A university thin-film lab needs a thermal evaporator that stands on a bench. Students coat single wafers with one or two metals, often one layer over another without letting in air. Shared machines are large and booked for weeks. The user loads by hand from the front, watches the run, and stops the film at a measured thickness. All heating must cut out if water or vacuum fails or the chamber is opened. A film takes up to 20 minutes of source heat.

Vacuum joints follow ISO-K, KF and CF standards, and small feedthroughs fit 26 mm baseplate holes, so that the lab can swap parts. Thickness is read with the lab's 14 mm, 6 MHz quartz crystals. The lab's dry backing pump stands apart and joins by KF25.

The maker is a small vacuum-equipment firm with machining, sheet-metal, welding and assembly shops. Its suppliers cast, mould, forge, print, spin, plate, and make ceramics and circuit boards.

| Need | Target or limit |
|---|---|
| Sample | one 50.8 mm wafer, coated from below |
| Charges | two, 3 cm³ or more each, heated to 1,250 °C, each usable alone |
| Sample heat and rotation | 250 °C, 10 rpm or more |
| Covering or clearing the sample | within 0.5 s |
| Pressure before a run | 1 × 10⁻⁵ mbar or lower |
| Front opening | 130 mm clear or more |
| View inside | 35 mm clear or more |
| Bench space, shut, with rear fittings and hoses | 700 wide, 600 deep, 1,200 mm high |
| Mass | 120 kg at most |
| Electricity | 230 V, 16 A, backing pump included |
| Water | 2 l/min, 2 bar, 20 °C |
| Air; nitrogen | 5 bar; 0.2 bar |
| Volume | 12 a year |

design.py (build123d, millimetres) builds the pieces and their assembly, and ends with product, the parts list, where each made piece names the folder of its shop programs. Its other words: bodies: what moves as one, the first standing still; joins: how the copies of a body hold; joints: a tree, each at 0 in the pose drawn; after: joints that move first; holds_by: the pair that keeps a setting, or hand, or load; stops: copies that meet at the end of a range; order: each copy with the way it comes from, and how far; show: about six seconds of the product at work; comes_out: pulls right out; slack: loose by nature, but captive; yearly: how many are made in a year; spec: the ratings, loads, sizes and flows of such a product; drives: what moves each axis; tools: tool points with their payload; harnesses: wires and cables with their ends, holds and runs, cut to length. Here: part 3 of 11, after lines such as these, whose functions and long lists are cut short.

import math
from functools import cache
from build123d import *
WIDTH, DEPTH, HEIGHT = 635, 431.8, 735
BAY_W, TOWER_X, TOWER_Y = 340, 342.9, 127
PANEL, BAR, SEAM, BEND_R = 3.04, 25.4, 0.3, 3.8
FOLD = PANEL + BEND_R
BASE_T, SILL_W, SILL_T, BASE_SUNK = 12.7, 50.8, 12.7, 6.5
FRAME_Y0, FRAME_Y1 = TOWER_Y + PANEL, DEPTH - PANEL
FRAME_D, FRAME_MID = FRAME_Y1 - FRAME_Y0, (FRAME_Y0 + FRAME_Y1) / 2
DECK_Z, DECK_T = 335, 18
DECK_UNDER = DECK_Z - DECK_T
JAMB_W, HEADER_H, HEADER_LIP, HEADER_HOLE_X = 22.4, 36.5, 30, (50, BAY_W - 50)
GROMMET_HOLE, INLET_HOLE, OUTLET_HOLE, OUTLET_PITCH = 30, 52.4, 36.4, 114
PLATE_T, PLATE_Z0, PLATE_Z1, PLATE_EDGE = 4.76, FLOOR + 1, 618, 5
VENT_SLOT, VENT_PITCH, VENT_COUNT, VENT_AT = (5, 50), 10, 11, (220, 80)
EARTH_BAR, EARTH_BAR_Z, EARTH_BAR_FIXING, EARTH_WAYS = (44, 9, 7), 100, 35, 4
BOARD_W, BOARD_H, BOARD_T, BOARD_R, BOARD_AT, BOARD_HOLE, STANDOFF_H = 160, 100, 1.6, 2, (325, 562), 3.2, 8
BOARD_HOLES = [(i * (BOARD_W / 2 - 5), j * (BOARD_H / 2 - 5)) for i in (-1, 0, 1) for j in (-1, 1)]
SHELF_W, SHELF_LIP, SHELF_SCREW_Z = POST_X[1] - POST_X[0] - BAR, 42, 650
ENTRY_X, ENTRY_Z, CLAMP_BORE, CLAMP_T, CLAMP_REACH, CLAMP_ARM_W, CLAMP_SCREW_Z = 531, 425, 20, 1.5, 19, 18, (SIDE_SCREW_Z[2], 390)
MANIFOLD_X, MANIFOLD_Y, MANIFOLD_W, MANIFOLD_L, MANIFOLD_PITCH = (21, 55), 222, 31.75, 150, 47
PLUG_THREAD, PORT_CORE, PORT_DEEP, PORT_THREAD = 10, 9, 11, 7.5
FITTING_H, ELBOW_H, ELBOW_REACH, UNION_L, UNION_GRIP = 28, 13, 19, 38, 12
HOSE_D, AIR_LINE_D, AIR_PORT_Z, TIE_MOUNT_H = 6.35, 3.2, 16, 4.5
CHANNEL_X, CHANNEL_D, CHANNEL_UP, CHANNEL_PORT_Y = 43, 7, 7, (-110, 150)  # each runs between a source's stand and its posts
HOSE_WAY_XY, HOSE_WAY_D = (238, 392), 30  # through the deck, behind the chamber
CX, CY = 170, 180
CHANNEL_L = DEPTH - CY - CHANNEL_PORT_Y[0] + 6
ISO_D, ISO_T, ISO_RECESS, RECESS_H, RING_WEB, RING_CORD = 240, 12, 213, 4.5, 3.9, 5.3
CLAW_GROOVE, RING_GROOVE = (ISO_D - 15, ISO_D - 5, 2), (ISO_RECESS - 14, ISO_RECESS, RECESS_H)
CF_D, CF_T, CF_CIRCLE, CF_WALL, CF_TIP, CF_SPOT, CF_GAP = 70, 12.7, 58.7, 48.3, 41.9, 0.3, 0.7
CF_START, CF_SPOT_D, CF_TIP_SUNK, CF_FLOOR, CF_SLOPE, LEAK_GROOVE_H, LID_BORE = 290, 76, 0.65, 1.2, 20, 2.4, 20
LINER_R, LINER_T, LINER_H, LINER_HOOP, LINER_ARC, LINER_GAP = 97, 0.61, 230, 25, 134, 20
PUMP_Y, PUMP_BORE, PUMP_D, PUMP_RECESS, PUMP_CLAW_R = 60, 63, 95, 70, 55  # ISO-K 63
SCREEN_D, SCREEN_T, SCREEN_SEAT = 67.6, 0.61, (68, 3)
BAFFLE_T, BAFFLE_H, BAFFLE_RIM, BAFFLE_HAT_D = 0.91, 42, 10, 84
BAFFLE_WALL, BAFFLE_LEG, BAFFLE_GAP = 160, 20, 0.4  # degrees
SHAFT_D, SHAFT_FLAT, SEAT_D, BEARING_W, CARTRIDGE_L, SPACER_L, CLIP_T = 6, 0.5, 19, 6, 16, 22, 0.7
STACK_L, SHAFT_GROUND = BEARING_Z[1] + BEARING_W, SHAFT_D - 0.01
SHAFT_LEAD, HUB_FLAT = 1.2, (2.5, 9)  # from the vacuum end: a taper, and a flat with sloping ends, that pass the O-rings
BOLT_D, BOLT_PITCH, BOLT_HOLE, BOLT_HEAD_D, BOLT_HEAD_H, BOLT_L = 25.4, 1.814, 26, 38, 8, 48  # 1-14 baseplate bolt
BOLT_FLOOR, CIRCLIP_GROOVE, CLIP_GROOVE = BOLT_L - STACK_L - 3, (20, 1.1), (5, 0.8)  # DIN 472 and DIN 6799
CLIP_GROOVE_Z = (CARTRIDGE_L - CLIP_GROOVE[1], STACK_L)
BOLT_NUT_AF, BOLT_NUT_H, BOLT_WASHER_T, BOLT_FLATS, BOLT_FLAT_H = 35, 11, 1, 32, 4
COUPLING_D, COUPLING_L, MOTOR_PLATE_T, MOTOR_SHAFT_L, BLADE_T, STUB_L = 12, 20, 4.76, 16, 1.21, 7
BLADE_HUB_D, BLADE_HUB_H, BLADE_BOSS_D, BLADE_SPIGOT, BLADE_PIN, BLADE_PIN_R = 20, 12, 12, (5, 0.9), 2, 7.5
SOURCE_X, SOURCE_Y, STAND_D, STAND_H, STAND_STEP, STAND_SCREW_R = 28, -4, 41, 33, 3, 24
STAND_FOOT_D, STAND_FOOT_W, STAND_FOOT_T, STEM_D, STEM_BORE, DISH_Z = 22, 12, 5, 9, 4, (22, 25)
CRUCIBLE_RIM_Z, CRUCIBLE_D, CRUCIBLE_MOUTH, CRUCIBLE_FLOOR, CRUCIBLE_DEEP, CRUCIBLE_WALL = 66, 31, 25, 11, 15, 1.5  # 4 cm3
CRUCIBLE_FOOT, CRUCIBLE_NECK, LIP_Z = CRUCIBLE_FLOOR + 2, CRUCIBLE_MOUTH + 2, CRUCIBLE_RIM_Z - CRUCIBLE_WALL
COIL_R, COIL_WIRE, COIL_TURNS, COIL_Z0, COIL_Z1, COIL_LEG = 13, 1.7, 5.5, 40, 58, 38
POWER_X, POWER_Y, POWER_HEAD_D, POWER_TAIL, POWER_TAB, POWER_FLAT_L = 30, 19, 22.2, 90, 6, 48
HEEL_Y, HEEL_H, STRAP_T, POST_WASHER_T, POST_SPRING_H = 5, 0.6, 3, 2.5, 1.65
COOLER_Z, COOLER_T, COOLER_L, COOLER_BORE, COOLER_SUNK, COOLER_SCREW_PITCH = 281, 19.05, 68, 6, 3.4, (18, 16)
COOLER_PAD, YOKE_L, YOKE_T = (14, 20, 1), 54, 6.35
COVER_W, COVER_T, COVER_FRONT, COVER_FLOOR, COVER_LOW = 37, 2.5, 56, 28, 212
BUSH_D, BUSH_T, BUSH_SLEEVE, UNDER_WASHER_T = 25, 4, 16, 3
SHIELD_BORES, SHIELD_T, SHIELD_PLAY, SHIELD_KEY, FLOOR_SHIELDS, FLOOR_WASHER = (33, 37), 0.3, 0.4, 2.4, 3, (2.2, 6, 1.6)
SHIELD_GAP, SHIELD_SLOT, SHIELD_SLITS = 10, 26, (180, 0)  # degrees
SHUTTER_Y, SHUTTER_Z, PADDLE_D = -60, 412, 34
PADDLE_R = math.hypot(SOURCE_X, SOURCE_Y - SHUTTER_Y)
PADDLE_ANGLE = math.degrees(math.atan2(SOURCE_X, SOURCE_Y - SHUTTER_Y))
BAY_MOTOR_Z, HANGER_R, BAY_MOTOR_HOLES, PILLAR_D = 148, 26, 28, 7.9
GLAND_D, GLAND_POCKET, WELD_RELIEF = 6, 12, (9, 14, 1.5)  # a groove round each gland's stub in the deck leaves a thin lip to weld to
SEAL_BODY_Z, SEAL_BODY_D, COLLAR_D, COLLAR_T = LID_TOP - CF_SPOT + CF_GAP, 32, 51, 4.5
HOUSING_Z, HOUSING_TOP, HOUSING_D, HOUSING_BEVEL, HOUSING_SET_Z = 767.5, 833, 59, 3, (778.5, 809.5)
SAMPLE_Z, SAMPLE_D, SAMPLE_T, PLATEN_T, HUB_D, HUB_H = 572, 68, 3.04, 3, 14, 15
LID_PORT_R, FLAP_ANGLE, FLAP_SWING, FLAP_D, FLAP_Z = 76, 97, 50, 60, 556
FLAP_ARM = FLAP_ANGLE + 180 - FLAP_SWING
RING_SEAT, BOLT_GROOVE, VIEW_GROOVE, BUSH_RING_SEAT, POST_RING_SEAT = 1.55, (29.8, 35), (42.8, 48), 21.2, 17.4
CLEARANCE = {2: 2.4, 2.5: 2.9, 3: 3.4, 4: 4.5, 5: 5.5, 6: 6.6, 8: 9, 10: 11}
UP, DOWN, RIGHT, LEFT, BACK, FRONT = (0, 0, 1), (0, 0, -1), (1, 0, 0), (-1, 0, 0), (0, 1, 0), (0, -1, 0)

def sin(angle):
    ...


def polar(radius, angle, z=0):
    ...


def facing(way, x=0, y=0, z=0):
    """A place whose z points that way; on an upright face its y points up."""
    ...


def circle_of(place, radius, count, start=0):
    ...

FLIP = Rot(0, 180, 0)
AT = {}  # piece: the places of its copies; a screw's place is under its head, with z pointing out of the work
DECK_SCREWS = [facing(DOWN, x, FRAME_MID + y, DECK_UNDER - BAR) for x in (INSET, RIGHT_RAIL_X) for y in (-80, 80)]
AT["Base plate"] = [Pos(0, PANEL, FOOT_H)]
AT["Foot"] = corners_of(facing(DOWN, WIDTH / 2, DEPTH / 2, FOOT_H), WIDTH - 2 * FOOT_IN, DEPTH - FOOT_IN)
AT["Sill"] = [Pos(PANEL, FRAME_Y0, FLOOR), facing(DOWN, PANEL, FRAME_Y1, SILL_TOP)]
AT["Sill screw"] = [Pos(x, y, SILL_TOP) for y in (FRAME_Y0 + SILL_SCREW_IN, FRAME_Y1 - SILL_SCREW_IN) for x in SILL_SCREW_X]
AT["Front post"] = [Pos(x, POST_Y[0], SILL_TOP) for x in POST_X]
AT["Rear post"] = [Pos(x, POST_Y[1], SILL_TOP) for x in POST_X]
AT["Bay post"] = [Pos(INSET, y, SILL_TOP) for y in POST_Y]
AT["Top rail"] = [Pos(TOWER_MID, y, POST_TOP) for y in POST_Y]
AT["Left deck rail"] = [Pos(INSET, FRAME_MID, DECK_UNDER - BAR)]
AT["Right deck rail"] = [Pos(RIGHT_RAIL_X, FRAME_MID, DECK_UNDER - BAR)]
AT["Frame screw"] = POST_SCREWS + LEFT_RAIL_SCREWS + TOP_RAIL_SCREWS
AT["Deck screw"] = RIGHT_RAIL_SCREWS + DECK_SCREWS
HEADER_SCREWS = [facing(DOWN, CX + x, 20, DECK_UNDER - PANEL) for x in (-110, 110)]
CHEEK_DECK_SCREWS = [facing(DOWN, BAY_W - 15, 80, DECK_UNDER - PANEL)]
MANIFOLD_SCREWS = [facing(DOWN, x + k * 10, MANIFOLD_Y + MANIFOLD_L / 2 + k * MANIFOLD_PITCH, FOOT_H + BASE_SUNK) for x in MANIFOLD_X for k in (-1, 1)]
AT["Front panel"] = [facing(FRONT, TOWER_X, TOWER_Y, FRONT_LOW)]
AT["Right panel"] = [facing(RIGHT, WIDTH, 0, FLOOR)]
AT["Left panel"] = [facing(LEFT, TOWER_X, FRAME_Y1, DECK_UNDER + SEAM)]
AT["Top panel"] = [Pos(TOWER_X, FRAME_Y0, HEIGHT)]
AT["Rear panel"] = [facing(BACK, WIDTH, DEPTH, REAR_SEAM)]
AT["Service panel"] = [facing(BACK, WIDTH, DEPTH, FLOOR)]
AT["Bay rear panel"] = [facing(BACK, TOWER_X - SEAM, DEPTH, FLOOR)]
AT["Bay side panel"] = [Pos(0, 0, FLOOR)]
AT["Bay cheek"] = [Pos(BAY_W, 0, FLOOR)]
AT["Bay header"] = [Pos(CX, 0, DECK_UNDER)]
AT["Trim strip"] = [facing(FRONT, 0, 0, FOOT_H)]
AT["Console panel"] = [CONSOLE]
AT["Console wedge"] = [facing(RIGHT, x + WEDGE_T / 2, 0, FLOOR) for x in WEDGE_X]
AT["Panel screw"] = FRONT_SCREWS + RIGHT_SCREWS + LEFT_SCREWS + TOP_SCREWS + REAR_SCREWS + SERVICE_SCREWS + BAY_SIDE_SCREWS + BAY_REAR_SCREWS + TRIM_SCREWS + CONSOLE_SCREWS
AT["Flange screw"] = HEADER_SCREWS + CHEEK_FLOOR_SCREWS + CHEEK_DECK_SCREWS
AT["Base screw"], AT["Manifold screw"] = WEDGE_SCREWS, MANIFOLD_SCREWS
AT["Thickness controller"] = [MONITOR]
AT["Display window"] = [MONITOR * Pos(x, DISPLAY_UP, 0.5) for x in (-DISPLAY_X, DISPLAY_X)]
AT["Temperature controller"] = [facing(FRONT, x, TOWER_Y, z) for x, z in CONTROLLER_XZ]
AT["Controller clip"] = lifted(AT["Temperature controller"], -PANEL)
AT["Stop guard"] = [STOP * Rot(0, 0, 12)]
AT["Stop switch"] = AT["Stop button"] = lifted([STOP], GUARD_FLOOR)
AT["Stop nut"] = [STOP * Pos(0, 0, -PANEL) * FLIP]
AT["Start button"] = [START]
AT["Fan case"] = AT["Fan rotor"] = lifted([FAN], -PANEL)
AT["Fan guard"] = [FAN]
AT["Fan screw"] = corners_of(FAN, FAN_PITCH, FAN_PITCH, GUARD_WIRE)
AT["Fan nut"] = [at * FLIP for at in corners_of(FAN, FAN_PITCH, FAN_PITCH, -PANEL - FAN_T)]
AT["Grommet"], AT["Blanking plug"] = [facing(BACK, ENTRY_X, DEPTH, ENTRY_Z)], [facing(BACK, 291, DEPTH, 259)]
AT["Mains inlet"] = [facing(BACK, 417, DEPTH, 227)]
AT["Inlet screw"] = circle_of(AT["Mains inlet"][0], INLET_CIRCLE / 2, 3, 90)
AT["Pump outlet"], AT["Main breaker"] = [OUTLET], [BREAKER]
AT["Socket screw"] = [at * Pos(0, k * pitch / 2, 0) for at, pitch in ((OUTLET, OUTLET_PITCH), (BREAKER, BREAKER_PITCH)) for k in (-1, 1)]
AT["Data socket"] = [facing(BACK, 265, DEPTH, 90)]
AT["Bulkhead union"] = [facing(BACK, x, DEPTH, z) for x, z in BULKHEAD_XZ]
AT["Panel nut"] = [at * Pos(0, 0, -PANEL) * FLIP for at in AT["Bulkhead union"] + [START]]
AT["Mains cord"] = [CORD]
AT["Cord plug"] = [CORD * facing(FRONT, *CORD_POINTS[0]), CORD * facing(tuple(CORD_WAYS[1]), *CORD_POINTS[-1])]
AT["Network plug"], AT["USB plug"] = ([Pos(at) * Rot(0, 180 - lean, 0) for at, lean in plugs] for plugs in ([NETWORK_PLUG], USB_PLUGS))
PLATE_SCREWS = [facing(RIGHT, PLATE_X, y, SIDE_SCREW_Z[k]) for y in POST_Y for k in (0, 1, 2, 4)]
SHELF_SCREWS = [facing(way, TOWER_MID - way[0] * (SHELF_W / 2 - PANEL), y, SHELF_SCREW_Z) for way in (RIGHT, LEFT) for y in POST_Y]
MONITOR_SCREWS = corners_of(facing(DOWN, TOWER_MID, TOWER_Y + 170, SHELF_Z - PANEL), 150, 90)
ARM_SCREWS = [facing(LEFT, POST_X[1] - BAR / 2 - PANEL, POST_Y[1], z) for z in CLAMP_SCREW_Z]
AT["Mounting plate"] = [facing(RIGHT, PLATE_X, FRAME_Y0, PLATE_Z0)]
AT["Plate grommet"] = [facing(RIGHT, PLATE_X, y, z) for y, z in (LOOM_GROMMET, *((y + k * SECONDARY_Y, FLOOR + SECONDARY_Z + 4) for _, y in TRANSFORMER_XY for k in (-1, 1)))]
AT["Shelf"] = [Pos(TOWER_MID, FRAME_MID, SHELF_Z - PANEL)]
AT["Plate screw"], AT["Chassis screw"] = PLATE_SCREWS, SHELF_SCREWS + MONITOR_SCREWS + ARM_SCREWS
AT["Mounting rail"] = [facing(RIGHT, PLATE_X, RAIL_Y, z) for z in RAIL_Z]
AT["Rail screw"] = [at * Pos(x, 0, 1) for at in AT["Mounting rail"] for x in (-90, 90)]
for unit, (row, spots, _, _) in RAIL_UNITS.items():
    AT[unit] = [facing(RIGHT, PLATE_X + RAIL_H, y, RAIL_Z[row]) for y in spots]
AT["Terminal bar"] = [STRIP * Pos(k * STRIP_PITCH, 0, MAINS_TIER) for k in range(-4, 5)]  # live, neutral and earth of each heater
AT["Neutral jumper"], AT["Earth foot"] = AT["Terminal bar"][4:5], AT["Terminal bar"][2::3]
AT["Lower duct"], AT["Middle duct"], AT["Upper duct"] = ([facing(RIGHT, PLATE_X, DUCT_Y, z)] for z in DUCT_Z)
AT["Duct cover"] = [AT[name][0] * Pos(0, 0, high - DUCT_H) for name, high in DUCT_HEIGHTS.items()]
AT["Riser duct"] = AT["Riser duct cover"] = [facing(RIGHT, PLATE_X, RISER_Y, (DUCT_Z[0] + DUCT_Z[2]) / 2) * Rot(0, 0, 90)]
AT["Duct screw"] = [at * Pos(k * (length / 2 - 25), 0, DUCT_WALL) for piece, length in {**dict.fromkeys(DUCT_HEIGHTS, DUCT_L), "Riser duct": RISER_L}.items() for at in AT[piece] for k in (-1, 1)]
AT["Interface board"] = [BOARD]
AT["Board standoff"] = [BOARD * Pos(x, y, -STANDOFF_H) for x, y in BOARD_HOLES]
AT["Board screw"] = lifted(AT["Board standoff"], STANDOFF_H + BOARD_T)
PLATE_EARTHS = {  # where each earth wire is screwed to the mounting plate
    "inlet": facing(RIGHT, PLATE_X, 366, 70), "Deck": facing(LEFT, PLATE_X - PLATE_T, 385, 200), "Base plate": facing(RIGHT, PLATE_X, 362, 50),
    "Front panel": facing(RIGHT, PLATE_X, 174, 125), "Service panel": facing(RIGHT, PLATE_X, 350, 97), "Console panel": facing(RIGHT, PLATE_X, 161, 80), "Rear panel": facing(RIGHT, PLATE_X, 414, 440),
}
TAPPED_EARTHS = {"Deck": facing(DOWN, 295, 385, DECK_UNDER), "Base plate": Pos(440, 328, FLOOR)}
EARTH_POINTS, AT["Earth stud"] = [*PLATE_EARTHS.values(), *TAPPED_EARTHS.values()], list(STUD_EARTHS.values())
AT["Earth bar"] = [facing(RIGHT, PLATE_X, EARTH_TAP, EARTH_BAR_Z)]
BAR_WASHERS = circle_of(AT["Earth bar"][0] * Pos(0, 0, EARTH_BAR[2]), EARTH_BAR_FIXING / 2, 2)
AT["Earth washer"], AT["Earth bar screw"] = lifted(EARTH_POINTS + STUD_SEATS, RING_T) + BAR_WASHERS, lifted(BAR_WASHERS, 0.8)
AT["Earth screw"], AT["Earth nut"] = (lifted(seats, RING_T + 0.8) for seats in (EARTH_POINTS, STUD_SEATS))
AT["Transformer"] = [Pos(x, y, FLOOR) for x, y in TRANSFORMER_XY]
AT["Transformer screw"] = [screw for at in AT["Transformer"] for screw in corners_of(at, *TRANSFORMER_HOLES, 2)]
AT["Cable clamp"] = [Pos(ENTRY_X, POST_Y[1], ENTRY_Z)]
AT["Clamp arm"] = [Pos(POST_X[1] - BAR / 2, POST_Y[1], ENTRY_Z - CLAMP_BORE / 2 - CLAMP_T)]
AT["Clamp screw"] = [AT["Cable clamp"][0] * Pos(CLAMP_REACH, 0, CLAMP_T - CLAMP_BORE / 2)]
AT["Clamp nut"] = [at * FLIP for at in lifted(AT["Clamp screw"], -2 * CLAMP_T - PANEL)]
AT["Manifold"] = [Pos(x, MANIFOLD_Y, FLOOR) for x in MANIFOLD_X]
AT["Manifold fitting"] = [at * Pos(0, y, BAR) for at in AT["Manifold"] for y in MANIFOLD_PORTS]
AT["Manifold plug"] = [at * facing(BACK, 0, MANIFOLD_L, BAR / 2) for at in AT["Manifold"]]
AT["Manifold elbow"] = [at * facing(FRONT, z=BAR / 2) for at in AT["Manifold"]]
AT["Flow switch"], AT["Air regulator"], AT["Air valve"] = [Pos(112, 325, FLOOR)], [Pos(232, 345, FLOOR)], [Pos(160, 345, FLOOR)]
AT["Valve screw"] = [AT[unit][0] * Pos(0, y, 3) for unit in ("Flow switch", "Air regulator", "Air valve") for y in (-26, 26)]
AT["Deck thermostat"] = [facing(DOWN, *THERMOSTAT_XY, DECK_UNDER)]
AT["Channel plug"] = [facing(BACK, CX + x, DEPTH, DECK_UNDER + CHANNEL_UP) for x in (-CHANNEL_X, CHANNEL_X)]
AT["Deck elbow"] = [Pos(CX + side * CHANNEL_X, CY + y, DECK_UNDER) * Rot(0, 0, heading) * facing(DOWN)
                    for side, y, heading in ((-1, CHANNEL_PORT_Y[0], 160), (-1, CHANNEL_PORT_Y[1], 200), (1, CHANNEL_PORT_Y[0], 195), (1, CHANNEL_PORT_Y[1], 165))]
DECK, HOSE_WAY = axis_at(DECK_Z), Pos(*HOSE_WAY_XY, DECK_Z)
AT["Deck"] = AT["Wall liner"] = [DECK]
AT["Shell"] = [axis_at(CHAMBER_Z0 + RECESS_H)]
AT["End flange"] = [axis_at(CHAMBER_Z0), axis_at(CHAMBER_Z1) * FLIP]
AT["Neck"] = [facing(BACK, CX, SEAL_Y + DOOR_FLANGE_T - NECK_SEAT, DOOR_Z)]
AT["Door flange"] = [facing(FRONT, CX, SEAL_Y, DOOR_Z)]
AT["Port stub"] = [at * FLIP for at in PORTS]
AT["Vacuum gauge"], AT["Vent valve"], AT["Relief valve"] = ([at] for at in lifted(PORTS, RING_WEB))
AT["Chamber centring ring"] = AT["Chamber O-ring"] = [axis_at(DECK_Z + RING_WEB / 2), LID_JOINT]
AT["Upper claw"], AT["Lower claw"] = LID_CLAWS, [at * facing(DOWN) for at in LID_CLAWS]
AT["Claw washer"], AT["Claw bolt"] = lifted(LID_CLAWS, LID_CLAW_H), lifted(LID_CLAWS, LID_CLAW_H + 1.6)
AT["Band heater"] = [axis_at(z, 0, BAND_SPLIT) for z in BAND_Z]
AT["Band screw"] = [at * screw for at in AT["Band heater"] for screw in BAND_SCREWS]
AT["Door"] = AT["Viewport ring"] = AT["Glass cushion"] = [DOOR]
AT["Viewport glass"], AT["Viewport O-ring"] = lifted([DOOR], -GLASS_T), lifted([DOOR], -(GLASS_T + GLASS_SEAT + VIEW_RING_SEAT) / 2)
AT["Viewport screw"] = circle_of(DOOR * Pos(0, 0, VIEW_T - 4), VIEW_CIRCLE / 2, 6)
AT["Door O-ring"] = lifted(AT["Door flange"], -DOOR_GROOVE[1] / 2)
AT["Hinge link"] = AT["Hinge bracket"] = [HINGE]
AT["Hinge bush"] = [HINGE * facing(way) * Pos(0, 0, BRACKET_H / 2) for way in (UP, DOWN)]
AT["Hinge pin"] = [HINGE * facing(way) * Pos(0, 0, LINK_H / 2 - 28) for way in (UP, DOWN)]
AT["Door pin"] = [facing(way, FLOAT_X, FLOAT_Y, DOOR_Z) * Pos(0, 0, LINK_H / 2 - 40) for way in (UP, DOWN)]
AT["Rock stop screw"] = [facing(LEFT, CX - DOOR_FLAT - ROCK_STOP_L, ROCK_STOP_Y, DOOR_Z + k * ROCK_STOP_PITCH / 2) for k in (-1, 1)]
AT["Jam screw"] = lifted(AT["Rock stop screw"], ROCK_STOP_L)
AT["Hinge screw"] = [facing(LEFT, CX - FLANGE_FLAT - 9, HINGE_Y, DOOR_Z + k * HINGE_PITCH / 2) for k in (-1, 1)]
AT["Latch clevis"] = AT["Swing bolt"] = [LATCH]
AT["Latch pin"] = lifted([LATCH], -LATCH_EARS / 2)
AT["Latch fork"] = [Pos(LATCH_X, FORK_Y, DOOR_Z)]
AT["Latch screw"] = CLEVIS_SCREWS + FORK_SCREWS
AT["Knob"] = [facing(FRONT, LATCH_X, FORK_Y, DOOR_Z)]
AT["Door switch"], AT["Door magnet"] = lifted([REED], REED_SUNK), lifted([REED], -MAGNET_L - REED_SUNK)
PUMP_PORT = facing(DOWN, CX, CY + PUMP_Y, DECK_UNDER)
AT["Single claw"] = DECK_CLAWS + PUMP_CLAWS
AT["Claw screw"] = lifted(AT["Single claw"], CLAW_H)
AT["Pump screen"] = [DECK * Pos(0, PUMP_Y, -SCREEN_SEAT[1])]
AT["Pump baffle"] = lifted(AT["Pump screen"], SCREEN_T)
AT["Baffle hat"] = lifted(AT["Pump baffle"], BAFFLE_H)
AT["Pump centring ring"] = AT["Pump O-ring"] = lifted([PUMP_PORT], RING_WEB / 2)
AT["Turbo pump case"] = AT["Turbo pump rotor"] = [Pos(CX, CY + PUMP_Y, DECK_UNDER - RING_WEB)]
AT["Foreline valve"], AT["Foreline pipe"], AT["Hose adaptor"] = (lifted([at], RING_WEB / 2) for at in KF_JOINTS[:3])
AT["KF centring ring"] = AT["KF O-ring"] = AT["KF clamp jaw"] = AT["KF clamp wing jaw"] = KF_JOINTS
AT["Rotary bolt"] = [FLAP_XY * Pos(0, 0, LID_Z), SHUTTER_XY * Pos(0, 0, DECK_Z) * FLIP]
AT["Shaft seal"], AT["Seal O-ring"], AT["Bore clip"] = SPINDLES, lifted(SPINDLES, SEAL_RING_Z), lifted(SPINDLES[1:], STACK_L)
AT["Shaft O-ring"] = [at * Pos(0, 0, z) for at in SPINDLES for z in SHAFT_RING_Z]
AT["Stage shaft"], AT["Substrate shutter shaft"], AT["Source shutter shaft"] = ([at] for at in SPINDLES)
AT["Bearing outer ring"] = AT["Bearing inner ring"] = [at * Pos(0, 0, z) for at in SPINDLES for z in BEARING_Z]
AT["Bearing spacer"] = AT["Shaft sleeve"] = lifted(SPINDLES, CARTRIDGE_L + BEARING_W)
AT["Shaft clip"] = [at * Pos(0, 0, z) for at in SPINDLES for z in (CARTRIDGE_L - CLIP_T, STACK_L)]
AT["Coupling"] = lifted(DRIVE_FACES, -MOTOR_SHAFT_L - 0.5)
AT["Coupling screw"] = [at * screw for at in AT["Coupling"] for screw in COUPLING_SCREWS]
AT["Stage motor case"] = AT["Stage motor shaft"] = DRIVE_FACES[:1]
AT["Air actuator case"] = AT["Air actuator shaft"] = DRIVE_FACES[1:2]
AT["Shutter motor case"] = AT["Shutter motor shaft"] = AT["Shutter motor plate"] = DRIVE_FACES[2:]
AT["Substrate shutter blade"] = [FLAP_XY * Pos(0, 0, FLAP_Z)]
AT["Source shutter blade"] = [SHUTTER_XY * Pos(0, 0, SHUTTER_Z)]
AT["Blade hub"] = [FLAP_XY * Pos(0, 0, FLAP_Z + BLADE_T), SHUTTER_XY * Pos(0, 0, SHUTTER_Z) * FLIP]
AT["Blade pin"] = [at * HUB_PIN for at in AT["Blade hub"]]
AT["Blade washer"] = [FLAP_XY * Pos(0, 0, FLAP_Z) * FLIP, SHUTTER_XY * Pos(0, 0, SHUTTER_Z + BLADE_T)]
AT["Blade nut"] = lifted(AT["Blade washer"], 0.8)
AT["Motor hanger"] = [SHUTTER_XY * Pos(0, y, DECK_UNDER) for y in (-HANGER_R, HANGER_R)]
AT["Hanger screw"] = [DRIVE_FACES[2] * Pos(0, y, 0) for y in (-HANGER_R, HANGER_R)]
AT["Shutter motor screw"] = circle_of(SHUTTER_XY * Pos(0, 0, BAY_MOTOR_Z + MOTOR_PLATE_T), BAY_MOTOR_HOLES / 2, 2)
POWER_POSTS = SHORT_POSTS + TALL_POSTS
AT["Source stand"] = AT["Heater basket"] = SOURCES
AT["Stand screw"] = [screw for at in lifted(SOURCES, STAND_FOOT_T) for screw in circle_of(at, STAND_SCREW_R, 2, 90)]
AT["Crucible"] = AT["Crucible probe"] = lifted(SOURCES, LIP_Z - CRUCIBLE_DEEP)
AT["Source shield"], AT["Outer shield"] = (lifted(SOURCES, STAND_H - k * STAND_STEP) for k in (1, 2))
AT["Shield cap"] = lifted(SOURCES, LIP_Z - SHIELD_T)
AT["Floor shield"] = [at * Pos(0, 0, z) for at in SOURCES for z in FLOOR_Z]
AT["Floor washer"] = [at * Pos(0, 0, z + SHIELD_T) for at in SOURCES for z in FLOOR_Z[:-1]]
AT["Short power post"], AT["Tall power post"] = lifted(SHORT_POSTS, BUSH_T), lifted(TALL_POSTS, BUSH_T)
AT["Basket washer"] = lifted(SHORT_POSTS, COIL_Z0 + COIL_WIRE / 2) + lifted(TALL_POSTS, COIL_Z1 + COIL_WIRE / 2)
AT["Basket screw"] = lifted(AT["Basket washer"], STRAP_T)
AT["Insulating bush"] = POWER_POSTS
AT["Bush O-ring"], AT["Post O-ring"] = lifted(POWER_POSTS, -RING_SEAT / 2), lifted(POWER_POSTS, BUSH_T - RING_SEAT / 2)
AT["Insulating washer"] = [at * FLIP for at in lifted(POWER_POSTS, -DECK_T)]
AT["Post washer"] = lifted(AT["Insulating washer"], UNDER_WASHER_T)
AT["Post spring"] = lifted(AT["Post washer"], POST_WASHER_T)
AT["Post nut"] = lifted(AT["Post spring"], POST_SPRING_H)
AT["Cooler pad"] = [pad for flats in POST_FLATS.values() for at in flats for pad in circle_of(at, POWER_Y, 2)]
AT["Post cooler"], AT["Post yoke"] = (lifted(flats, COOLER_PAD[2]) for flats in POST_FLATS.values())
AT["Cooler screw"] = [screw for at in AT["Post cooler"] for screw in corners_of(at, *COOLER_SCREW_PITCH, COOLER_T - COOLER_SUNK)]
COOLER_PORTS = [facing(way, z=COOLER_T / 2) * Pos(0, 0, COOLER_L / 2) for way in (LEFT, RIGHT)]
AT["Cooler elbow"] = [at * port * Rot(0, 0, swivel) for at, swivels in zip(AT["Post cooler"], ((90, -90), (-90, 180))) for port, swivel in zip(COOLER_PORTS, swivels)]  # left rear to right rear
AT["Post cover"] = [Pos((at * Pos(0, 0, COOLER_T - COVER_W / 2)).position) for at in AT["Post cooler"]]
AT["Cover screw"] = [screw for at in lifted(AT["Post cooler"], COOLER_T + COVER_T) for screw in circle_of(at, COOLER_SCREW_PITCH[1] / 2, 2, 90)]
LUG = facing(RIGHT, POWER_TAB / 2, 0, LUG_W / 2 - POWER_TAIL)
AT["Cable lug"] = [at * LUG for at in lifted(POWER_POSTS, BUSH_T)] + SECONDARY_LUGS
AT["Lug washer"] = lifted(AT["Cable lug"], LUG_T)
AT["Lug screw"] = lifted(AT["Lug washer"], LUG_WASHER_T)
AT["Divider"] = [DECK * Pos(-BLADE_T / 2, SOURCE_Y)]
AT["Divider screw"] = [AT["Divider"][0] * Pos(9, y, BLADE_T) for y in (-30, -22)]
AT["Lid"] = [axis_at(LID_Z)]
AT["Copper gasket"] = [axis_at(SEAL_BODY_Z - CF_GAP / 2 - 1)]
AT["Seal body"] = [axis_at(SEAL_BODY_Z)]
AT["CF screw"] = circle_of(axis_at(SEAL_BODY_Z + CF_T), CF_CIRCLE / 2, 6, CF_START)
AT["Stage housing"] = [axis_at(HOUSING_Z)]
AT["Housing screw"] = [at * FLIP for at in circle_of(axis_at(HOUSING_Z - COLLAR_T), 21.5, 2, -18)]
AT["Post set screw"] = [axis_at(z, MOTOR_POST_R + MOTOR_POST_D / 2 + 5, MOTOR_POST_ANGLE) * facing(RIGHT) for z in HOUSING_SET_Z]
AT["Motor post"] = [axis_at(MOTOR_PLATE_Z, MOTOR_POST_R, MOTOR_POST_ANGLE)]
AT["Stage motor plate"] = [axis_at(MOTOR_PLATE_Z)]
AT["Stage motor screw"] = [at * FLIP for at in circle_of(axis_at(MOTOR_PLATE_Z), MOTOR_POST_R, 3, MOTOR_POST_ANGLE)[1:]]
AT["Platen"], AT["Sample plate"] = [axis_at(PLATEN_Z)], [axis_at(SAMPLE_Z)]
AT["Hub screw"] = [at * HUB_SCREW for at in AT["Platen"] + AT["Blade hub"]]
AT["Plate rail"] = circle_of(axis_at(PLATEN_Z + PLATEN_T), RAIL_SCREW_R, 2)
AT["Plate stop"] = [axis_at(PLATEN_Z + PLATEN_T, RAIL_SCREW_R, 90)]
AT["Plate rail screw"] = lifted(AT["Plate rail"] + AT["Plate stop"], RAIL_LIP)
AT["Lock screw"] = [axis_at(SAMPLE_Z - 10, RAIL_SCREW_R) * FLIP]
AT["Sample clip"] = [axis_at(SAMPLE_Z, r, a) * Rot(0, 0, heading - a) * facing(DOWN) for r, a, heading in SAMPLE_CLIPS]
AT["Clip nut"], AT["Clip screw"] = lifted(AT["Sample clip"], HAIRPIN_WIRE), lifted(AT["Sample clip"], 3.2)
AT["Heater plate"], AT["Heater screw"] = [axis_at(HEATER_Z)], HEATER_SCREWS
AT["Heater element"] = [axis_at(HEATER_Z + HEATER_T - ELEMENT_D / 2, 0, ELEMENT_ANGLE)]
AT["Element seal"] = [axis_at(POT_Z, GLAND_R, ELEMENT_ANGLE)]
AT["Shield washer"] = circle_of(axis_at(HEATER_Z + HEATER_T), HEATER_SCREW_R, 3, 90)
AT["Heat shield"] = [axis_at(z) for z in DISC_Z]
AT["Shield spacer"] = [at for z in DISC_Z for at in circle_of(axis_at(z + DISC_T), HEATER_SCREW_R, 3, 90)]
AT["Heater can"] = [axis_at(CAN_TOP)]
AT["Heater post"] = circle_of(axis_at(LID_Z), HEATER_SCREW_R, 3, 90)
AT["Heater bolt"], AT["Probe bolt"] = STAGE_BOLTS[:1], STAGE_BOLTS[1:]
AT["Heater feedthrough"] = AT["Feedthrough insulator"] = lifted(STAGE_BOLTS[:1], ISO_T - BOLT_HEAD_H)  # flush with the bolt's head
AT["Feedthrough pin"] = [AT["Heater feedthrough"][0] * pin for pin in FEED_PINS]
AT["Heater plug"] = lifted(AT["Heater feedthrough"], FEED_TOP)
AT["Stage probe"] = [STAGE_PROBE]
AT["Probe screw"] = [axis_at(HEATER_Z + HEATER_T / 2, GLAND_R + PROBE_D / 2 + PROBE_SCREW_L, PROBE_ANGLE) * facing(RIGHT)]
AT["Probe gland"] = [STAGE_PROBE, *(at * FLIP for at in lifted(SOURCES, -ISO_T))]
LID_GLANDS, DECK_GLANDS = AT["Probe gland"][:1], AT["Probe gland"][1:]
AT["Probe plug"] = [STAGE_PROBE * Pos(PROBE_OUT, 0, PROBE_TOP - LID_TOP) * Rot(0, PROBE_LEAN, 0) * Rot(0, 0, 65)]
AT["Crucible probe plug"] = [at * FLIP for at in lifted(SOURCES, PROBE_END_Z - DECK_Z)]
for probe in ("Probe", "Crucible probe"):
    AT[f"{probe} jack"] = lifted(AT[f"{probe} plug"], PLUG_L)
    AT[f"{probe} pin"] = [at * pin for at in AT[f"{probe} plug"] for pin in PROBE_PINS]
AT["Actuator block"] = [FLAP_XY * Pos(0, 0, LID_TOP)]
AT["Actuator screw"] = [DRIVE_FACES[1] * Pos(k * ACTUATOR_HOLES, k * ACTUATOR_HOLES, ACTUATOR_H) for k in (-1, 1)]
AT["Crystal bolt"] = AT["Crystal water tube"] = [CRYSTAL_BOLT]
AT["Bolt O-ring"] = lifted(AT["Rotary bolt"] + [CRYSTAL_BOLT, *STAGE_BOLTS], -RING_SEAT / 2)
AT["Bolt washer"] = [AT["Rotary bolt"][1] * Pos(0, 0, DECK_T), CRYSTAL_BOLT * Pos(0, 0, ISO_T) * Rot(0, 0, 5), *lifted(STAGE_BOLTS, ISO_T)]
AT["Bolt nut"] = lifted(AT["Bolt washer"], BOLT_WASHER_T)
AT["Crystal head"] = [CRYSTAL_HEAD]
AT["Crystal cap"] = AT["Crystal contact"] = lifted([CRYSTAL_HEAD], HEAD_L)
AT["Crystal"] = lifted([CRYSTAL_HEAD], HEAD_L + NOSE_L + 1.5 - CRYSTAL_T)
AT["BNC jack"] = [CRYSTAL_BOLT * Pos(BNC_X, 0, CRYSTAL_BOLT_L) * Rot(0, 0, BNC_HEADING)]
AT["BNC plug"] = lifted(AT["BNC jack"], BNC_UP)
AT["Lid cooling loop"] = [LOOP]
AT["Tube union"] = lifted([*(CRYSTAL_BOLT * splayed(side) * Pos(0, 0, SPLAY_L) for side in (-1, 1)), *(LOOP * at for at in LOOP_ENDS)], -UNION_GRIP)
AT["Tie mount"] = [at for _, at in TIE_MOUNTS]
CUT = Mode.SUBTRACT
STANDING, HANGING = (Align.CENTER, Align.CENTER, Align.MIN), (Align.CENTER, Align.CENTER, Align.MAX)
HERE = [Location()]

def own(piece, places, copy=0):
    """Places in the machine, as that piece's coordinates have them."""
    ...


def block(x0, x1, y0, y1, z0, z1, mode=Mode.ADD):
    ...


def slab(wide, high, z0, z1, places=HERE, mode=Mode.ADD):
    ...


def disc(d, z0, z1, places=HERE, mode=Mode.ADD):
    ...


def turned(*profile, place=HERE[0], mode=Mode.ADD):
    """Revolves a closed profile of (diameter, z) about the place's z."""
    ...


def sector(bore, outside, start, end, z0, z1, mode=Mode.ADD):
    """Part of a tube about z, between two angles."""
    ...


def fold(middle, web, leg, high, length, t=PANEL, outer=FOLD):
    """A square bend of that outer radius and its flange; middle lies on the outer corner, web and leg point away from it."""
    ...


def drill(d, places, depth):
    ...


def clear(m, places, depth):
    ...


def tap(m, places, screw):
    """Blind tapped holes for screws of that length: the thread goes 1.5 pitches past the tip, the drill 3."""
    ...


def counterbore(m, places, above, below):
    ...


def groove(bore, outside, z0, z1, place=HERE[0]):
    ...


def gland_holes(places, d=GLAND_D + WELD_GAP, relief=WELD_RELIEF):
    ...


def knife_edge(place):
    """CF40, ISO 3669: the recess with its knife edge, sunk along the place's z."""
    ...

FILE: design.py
@cache
def make_bay_header():
    half = BAY_W / 2 - PANEL - SEAM
    with BuildPart() as piece:
        block(-half, half, 0, PANEL, -HEADER_H, -FOLD)
        fold((0, 0, 0), DOWN, BACK, HEADER_LIP, 2 * half)
        clear(4, own("Bay header", HEADER_SCREWS), PANEL)
        drill(3, [facing(FRONT, x - CX, 0, -HEADER_H / 2) for x in HEADER_HOLE_X], PANEL)  # M3 through
    return piece.part


@cache
def make_shelf():
    deep = FRAME_D - 2
    with BuildPart() as piece:
        slab(SHELF_W - 2 * FOLD, deep, 0, PANEL)
        for web in (RIGHT, LEFT):
            fold((-web[0] * SHELF_W / 2, 0, 0), web, UP, SHELF_LIP, deep)
        with BuildSketch():  # way for cables and air
            with Locations((0, 112)):
                RectangleRounded(170, 46, 10)
        extrude(amount=PANEL, mode=CUT)
        clear(3, own("Shelf", SHELF_SCREWS + MONITOR_SCREWS), PANEL)
    return piece.part


@cache
def make_mounting_plate():  # it also parts the tower from the open bay
    with BuildPart() as piece:
        with BuildSketch() as blank:
            with Locations((PLATE_EDGE, 0)):
                Rectangle(FRAME_D - 2 * PLATE_EDGE, PLATE_Z1 - PLATE_Z0, align=Align.MIN)
            with Locations((0, 0), (FRAME_D, 0)):  # room for the sills
                Rectangle(2 * SILL_W + 2, 2 * SILL_T, mode=CUT)
            fillet(blank.vertices(), 2)
            with Locations((VENT_AT[0] - FRAME_Y0, VENT_AT[1] - PLATE_Z0)):  # the fan's intake
                with GridLocations(VENT_PITCH, 0, VENT_COUNT, 1):
                    SlotOverall(*VENT_SLOT[::-1], rotation=90, mode=CUT)
        extrude(amount=-PLATE_T)
        drill(GROMMET_HOLE, own("Mounting plate", AT["Plate grommet"]), PLATE_T)
        clear(3, own("Mounting plate", PLATE_SCREWS), PLATE_T)
        drill(4, own("Mounting plate", AT["Rail screw"] + AT["Duct screw"] + list(PLATE_EARTHS.values())), 2 * PLATE_T)  # M4 through
        drill(4, own("Mounting plate", BAR_WASHERS), EARTH_BAR[2] + PLATE_T)  # M4 through
        drill(3, own("Mounting plate", AT["Board standoff"]), PLATE_T)  # M3 through
    return piece.part


@cache
def make_clamp_arm():
    screw, lowest = own("Clamp arm", [AT["Clamp screw"][0], ARM_SCREWS[0]])
    with BuildPart() as piece:
        block(screw.position.X - CLAMP_REACH - 8, -FOLD, -CLAMP_ARM_W / 2, CLAMP_ARM_W / 2, -PANEL, 0)
        fold((0, 0, 0), LEFT, DOWN, 8 - lowest.position.Z, CLAMP_ARM_W)
        clear(3, own("Clamp arm", ARM_SCREWS), PANEL)
        clear(4, [screw], 3 * PANEL)
    return piece.part


@cache
def make_interface_board():
    with BuildPart() as piece:
        with BuildSketch():
            RectangleRounded(BOARD_W, BOARD_H, BOARD_R)
            with Locations(*BOARD_HOLES):
                Circle(BOARD_HOLE / 2, mode=CUT)
        extrude(amount=BOARD_T)
    return piece.part


@cache
def make_manifold():
    ports, ends = own("Manifold", AT["Manifold fitting"][:3]), own("Manifold", [AT["Manifold elbow"][0], AT["Manifold plug"][0]])
    with BuildPart() as piece:
        block(-MANIFOLD_W / 2, MANIFOLD_W / 2, 0, MANIFOLD_L, 0, BAR)
        drill(PORT_CORE, ends[:1], MANIFOLD_L)
        drill(10, ends, PLUG_THREAD)  # M10 x 1
        drill(PORT_CORE, ports, PORT_DEEP)
        drill(10, ports, PORT_THREAD)  # M10 x 1
        tap(4, own("Manifold", MANIFOLD_SCREWS[:2]), 16)
    return piece.part


# ---------------------------------------------------------------- deck and sources


@cache
def make_deck():
    pump, plugs, ports = (own("Deck", places) for places in ([PUMP_PORT], AT["Channel plug"], AT["Deck elbow"]))
    with BuildPart() as piece:
        block(-CX, BAY_W - CX, -CY, DEPTH - CY, -DECK_T, 0)
        groove(*RING_GROOVE[:2], -RECESS_H, 0)  # ISO 200 centring ring
        tap(8, own("Deck", AT["Claw screw"]), 30)
        drill(PUMP_BORE, pump, DECK_T)
        drill(PUMP_RECESS, pump, RECESS_H)  # ISO 63 centring ring
        drill(SCREEN_SEAT[0], [Pos(0, PUMP_Y)], SCREEN_SEAT[1])
        drill(BOLT_HOLE, [Pos(0, SHUTTER_Y)], DECK_T)
        drill(HOSE_WAY_D, own("Deck", [HOSE_WAY]), DECK_T)
        drill(BUSH_SLEEVE, own("Deck", POWER_POSTS), DECK_T)
        drill(BUSH_RING_SEAT, own("Deck", POWER_POSTS), RING_SEAT)
        disc(GLAND_POCKET, 0, DECK_T, own("Deck", DECK_GLANDS), CUT)
        gland_holes(own("Deck", DECK_GLANDS))
        tap(3, own("Deck", AT["Stand screw"]), 10)
        tap(3, own("Deck", AT["Divider screw"]), 6)
        tap(4, [at * FLIP for at in own("Deck", AT["Motor hanger"])] + own("Deck", AT["Deck thermostat"]), 6)
        tap(4, own("Deck", HEADER_SCREWS + CHEEK_DECK_SCREWS), 10)
        tap(4, own("Deck", [TAPPED_EARTHS["Deck"]]), 4.5)
        tap(6, own("Deck", DECK_SCREWS), 35)
        drill(CHANNEL_D, plugs, CHANNEL_L)  # cooling water
        drill(8, plugs, PLUG_THREAD)  # M8 x 1
        drill(PORT_CORE, ports, PORT_DEEP)
        drill(10, ports, PORT_THREAD)  # M10 x 1
    return piece.part


@cache
def make_pump_screen():  # a lift-out guard that keeps heavy things off the splinter mesh in the pump's centring ring
    pitch, web = 6, 0.8
    cells = [((i + j % 2 / 2) * pitch, j * pitch * sin(60)) for i in range(-6, 6) for j in range(-6, 7)]
    with BuildPart() as piece:
        with BuildSketch():
            Circle(SCREEN_D / 2)
            with Locations(*(cell for cell in cells if math.hypot(*cell) < PUMP_BORE / 2 - 3)):
                RegularPolygon((pitch - web) / 2, 6, major_radius=False, rotation=30, mode=CUT)
        extrude(amount=SCREEN_T)
    return piece.part


@cache
def make_pump_baffle():  # its rim stops what lies on the floor, and its wall hides the port from both sources
    wall, start, end = (SCREEN_D - 2 * BAFFLE_T, SCREEN_D), 90 + BAFFLE_GAP / 2, 450 - BAFFLE_GAP / 2
    with BuildPart() as piece:
        sector(*wall, start, end, 0, BAFFLE_H)
        for window in ((start + BAFFLE_LEG, 270 - BAFFLE_WALL / 2), (270 + BAFFLE_WALL / 2, end - BAFFLE_LEG)):
            sector(wall[0] - 1, wall[1] + 1, *window, BAFFLE_RIM, BAFFLE_H, CUT)
    return piece.part


@cache
def make_baffle_hat():  # it roofs the port up to the liner, and catches what falls
    with BuildPart() as piece:
        with BuildSketch():
            Circle(BAFFLE_HAT_D / 2)
            with Locations((0, -PUMP_Y)):
                Circle(LINER_R - 1.5, mode=Mode.INTERSECT)
        extrude(amount=BAFFLE_T)
    return piece.part

@cache
def make_wall_liner():
    with BuildPart() as piece:
        sector(2 * (LINER_R - LINER_T), 2 * LINER_R, LINER_GAP / 2 - 90, 270 - LINER_GAP / 2, 0, LINER_HOOP)  # the hoop that it stands on
        sector(2 * (LINER_R - LINER_T), 2 * LINER_R, 90 - LINER_ARC / 2, 90 + LINER_ARC / 2, LINER_HOOP, LINER_H)
    return piece.part


@cache
def make_divider():
    with BuildPart() as piece:
        block(0, BLADE_T, -34, 20, 2 * BLADE_T, 72)
        fold((0, -26, 0), UP, RIGHT, 14, 16, BLADE_T, 2 * BLADE_T)
        block(0, BLADE_T, -18, 20, 0, 3 * BLADE_T, CUT)
        clear(3, own("Divider", AT["Divider screw"]), BLADE_T)
    return piece.part


@cache
def make_source_stand():  # a stepped dish for the shields, on a thin stem that passes only 22 W to the deck
    with BuildPart() as piece:
        with BuildSketch() as foot:
            Circle(STAND_FOOT_D / 2)
            SlotCenterToCenter(2 * STAND_SCREW_R, STAND_FOOT_W, rotation=90)
            fillet(foot.vertices().sort_by_distance((0, 0))[:4], 3)
        extrude(amount=STAND_FOOT_T)
        rim = STAND_H - 2 * STAND_STEP
        turned((0, STAND_FOOT_T), (STEM_D + 4, STAND_FOOT_T), (STEM_D, STAND_FOOT_T + 2), (STEM_D, DISH_Z[0]), (STAND_D, DISH_Z[1]), (STAND_D, rim), (0, rim))
        for k, (bore, slit) in enumerate(zip(SHIELD_BORES, SHIELD_SLITS)):  # a spigot for each shield, and a key in its slit
            disc(bore - SHIELD_PLAY, rim, STAND_H - k * STAND_STEP)
            slab(3, SHIELD_KEY, rim, STAND_H - k * STAND_STEP, [Pos(polar(bore / 2, slit))])
        disc(STEM_BORE, 0, STAND_H, mode=CUT)
        clear(3, own("Source stand", AT["Stand screw"][:2]), STAND_FOOT_T)
        slab(STAND_FOOT_D, STEM_BORE, 0, 1, mode=CUT)  # vents the probe's bore
    return piece.part


@cache
def make_crucible():
    """It hangs by its lip, with its floor in the middle of the basket; its wall flares 25 degrees, so that the crystal sees the melt to the last."""
    rim = CRUCIBLE_DEEP + CRUCIBLE_WALL
    with BuildPart() as piece:
        turned((0, 0), (CRUCIBLE_FOOT, 0), (CRUCIBLE_NECK, CRUCIBLE_DEEP), (CRUCIBLE_D, CRUCIBLE_DEEP), (CRUCIBLE_D, rim), (CRUCIBLE_MOUTH, rim), (CRUCIBLE_FLOOR, CRUCIBLE_WALL), (0, CRUCIBLE_WALL))
        fillet(piece.edges().filter_by(GeomType.CIRCLE).group_by(Axis.Z)[1], CRUCIBLE_WALL)
    return piece.part


def shield(k, top, mouth):
    """The basket's legs pass in slots, open upward in the inner shield and downward in the outer: each covers the other's slots and slit."""
    bore, slit, foot = SHIELD_BORES[k], SHIELD_SLITS[k], STAND_H - (k + 1) * STAND_STEP
    leg = round(math.degrees(math.asin(2 * COIL_R / bore)))
    with BuildPart() as piece:
        sector(bore, bore + 2 * SHIELD_T, slit + SHIELD_GAP / 2, slit + 360 - SHIELD_GAP / 2, 0, top - foot)
        for angle, z in ((leg, COIL_Z0), (-leg, COIL_Z1)):
            sector(bore - 1, bore + 2, angle - SHIELD_SLOT / 2, angle + SHIELD_SLOT / 2, *sorted((z - foot - 2.5 * mouth[2], top * mouth[2])), CUT)
    return piece.part


@cache
def make_source_shield():
    return shield(0, LIP_Z - SHIELD_T, UP)


@cache
def make_outer_shield():
    return shield(1, CRUCIBLE_RIM_Z, DOWN)


@cache
def make_shield_cap():  # it lies on the inner shield, inside the outer one, and carries the crucible
    return ring(CRUCIBLE_NECK + SHIELD_PLAY, SHIELD_BORES[1] - SHIELD_PLAY, SHIELD_T)


@cache
def make_floor_shield():
    return ring(FLOOR_WASHER[0], SHIELD_BORES[0] - 1, SHIELD_T)


def power_post(wire_z, side):
    """The basket's leg lies in an open groove; a thick washer bridges from the heel to it."""
    top = wire_z + COIL_WIRE / 2 - BUSH_T
    with BuildPart() as piece:
        turned((0, -POWER_TAIL), (10, -POWER_TAIL), (12, 1 - POWER_TAIL), (12, 0), (POWER_HEAD_D, 0), (POWER_HEAD_D, top - 0.5), (POWER_HEAD_D - 1, top), (0, top))  # M12
        for k in (-1, 1):  # flats for the cooler, its yoke and the cable lug
            block(k * POWER_TAB / 2, k * 7, -7, 7, -POWER_TAIL, POWER_FLAT_L - POWER_TAIL, CUT)
        drill(6, [LUG], POWER_TAB)  # M6 through
        block(-POWER_HEAD_D, POWER_HEAD_D, -side * HEEL_Y, side * POWER_HEAD_D, top - HEEL_H, top, CUT)
        slab(POWER_HEAD_D, COIL_WIRE + 0.1, top - COIL_WIRE, top, [Pos(0, side * (POWER_Y - COIL_R))], CUT)
        tap(6, [Pos(0, 0, top + STRAP_T)], 12)
    return piece.part


@cache
def make_short_power_post():
    return power_post(COIL_Z0, -1)


@cache
def make_tall_power_post():
    return power_post(COIL_Z1, 1)


@cache
def make_insulating_bush():  # its flange tapers to the post's head, so that no uncooled lip stands in the source's heat
    with BuildPart() as piece:
        turned((12.1, 1 - DECK_T), (BUSH_SLEEVE - 0.1, 1 - DECK_T), (BUSH_SLEEVE - 0.1, 0), (BUSH_D, 0), (BUSH_D, 0.5), (POWER_HEAD_D, BUSH_T), (12.1, BUSH_T))
        disc(POST_RING_SEAT, BUSH_T - RING_SEAT, BUSH_T, mode=CUT)
    return piece.part


def ring(bore, outside, high):
    with BuildPart() as piece:
        turned((bore, 0), (outside, 0), (outside, high), (bore, high))
    return piece.part


@cache
def make_insulating_washer():
    return ring(12.2, BUSH_D, UNDER_WASHER_T)


@cache
def make_post_cooler():  # a water bar, clamped on the flats of a source's two posts over pads that insulate; it also keeps them from turning
    with BuildPart() as piece:
        Box(COOLER_L, BAR, COOLER_T, align=STANDING)
        drill(COOLER_BORE, COOLER_PORTS[:1], COOLER_L)
        drill(PORT_CORE, COOLER_PORTS, PORT_DEEP)
        drill(10, COOLER_PORTS, PORT_THREAD)  # M10 x 1
        counterbore(3, own("Post cooler", AT["Cooler screw"][:4]), COOLER_SUNK, COOLER_T)
        tap(3, own("Post cooler", AT["Cover screw"][:2]), 8)
    return piece.part


@cache
def make_post_yoke():
    with BuildPart() as piece:
        with BuildSketch():
            RectangleRounded(YOKE_L, BAR, 3)
            with GridLocations(*COOLER_SCREW_PITCH, 2, 2):
                Circle(3 / 2, mode=CUT)  # M3 through
        extrude(amount=YOKE_T)
    return piece.part


@cache
def make_cooler_pad():
    with BuildPart() as piece:
        Box(*COOLER_PAD, align=STANDING)
    return piece.part


@cache
def make_post_cover():  # it slides from the front over the tails, nuts and lugs of either source
    top, low, hose = DECK_UNDER - 1 - COOLER_Z, COVER_LOW - COOLER_Z, -COOLER_L / 2 - ELBOW_H
    with BuildPart() as piece:
        block(-COVER_W / 2 - COVER_T, COVER_W / 2 + COVER_T, -COVER_FRONT - COVER_T, COOLER_L / 2, low, top)
        fillet(piece.edges().filter_by(Axis.Z).group_by(Axis.Y)[0], COVER_T)
        block(-COVER_W / 2, COVER_W / 2, -COVER_FRONT, COOLER_L / 2, low + COVER_T, top, CUT)
        block(-COVER_W / 2, COVER_W / 2, COVER_FLOOR - COVER_FRONT, COOLER_L / 2, low, top, CUT)  # way for the cables
        with BuildSketch(Plane.YZ):
            with Locations((hose, top)):  # way for the hose between the coolers
                SlotCenterToCenter(2 * top, HOSE_D + 2, rotation=90)
            with GridLocations(0, COOLER_SCREW_PITCH[1], 1, 2):
                Circle(CLEARANCE[3] / 2)
        extrude(amount=COVER_W, both=True, mode=CUT)
    return piece.part


def blade(name, pin, arms, reach, d):
    """Round paddles on arms, with holes for the hub's spigot and pin."""
    pin_at = tuple(own(name, [pin])[0].position)[:2]
    with BuildPart() as piece:
        with BuildSketch():
            Circle(BLADE_HUB_D / 2)
            for angle in arms:
                with Locations(Rot(0, 0, angle)):
                    Rectangle(reach, 10, align=(Align.MIN, Align.CENTER))
                    with Locations((reach, 0)):
                        Circle(d / 2)
            Circle(BLADE_SPIGOT[0] / 2, mode=CUT)
            with Locations(pin_at):
                Circle((BLADE_PIN + 0.03) / 2, mode=CUT)
        extrude(amount=BLADE_T)
    return piece.part


@cache
def make_source_shutter_blade():
    return blade("Source shutter blade", AT["Blade pin"][1], (90 - PADDLE_ANGLE, 90 + PADDLE_ANGLE), PADDLE_R, PADDLE_D)


@cache
def make_substrate_shutter_blade():
    return blade("Substrate shutter blade", AT["Blade pin"][0], [FLAP_ARM], LID_PORT_R, FLAP_D)


def pillar(d, length, stud, tapped=True, vented=False):
    """A rod that hangs from an M4 stud, with a cross hole to turn it by."""
    with BuildPart() as piece:
        turned((0, -length), (d - 0.6, -length), (d, 0.3 - length), (d, 0), (3, 0), (3, 1.3), (4, 1.3), (4, stud - 0.5), (3, stud), (0, stud))
        if tapped:
            tap(4, [facing(DOWN, z=-length)], 8)
            drill(2, [facing(RIGHT, d / 2, 0, 10.5 - length)], d)  # also vents the thread
        if vented:  # the blind hole behind the stud
            drill(1, [Pos(0, 0, stud)], stud + 3)
            drill(2, [facing(RIGHT, d / 2, 0, -3)], d)
    return piece.part


@cache
def make_motor_hanger():
    return pillar(PILLAR_D, DECK_UNDER - BAY_MOTOR_Z - MOTOR_PLATE_T, 6)


@cache
def make_shutter_motor_plate():
    with BuildPart() as piece:
        with BuildSketch():
            Circle(20)
            SlotCenterToCenter(2 * HANGER_R, 14, rotation=90)
            Circle(6.25, mode=CUT)
        extrude(amount=-MOTOR_PLATE_T)
        clear(4, own("Shutter motor plate", AT["Hanger screw"]), MOTOR_PLATE_T)
        clear(3, own("Shutter motor plate", AT["Shutter motor screw"]), MOTOR_PLATE_T)
    return piece.part


# ---------------------------------------------------------------- rotary feedthroughs


def baseplate_bolt(length):
    """1-14 baseplate bolt: the head seals on the vacuum side at z = 0."""
    turned((0, -BOLT_HEAD_H), (BOLT_HEAD_D - 1, -BOLT_HEAD_H), (BOLT_HEAD_D, 0.5 - BOLT_HEAD_H), (BOLT_HEAD_D, 0), (BOLT_D, 0), (BOLT_D, length - 1.2), (BOLT_D - 2.4, length), (0, length))
    groove(*BOLT_GROOVE, -RING_SEAT, 0)
    for side in (-1, 1):  # spanner flats
        block(side * BOLT_FLATS / 2, side * BOLT_HEAD_D, -BOLT_HEAD_D, BOLT_HEAD_D, -BOLT_HEAD_H, BOLT_FLAT_H - BOLT_HEAD_H, CUT)


def seat_bore(floor, mouth):
    """The bore for seal and bearings, with a lead-in for the seal's O-ring."""
    turned((0, floor), (SEAT_D, floor), (SEAT_D, mouth - 0.7), (SEAT_D + 0.8, mouth), (0, mouth), mode=CUT)


@cache
def make_rotary_bolt():
    with BuildPart() as piece:
        baseplate_bolt(BOLT_L)
        seat_bore(BOLT_FLOOR, BOLT_L)
        disc(CIRCLIP_GROOVE[0], 0, CIRCLIP_GROOVE[1], own("Rotary bolt", AT["Bore clip"][:1]), CUT)
        disc(SHAFT_D + 1, -BOLT_HEAD_H, BOLT_FLOOR, mode=CUT)
    return piece.part


LEAK_GROOVES = circle_of(HERE[0], CF_CIRCLE / 2, 2, CF_START - 30)

@cache
def make_seal_body():
    top = HOUSING_Z - SEAL_BODY_Z
    with BuildPart() as piece:
        turned((0, 0), (CF_D - 1, 0), (CF_D, 0.5), (CF_D, CF_T - 0.5), (CF_D - 1, CF_T), (SEAL_BODY_D, CF_T), (SEAL_BODY_D, top - COLLAR_T), (COLLAR_D, top - COLLAR_T), (COLLAR_D, top), (0, top))
        knife_edge(HERE[0])
        seat_bore(top - STACK_L - 2, top)
        disc(SHAFT_D + 1, 0, top, mode=CUT)
        drill(6.7, own("Seal body", AT["CF screw"]), CF_T)
        clear(4, own("Seal body", AT["Housing screw"]), COLLAR_T)
        slab(12, 1.6, 0, LEAK_GROOVE_H, LEAK_GROOVES, CUT)
    return piece.part


@cache
def make_bearing_spacer():
    return ring(16, SEAT_D - 0.1, SPACER_L)


@cache
def make_shaft_sleeve():
    return ring(SHAFT_D + 0.1, 9, SPACER_L)


def height_in(piece, place):
    return own(piece, [place])[0].position.Z


def shaft_flat(z0, z1):
    block(-SHAFT_D, SHAFT_D, SHAFT_D / 2 - SHAFT_FLAT, SHAFT_D, z0, z1, CUT)


def spindle_shaft(name, hub, coupling):
    """Ground rod with two clip grooves (DIN 6799) and a flat at each end; the lip beyond the hub's flat keeps the hub on its screw."""
    d, low, top = SHAFT_GROUND, height_in(name, hub) + PLATEN_T, height_in(name, coupling) - 0.5
    floor, (start, finish) = SHAFT_D / 2 - SHAFT_FLAT, (low + z for z in HUB_FLAT)
    with BuildPart() as piece:
        turned((0, low), (d - 1, low), (d, low + SHAFT_LEAD), (d, top - 0.5), (d - 1, top), (0, top))
        for z in CLIP_GROOVE_Z:
            groove(CLIP_GROOVE[0], SHAFT_D, z, z + CLIP_GROOVE[1])
        shaft_flat(top - 9, top)
        with BuildSketch(Plane.YZ):
            Polygon((floor, start), (floor + 1, start - 1), (floor + 1, finish + 1), (floor, finish), align=None)
        extrude(amount=SHAFT_D, both=True, mode=CUT)
    return piece.part


@cache
def make_stage_shaft():
    return spindle_shaft("Stage shaft", AT["Platen"][0], AT["Coupling"][0])


@cache
def make_substrate_shutter_shaft():
    return spindle_shaft("Substrate shutter shaft", AT["Blade hub"][0], AT["Coupling"][1])


@cache
def make_source_shutter_shaft():
    return spindle_shaft("Source shutter shaft", AT["Blade hub"][1], AT["Coupling"][2])
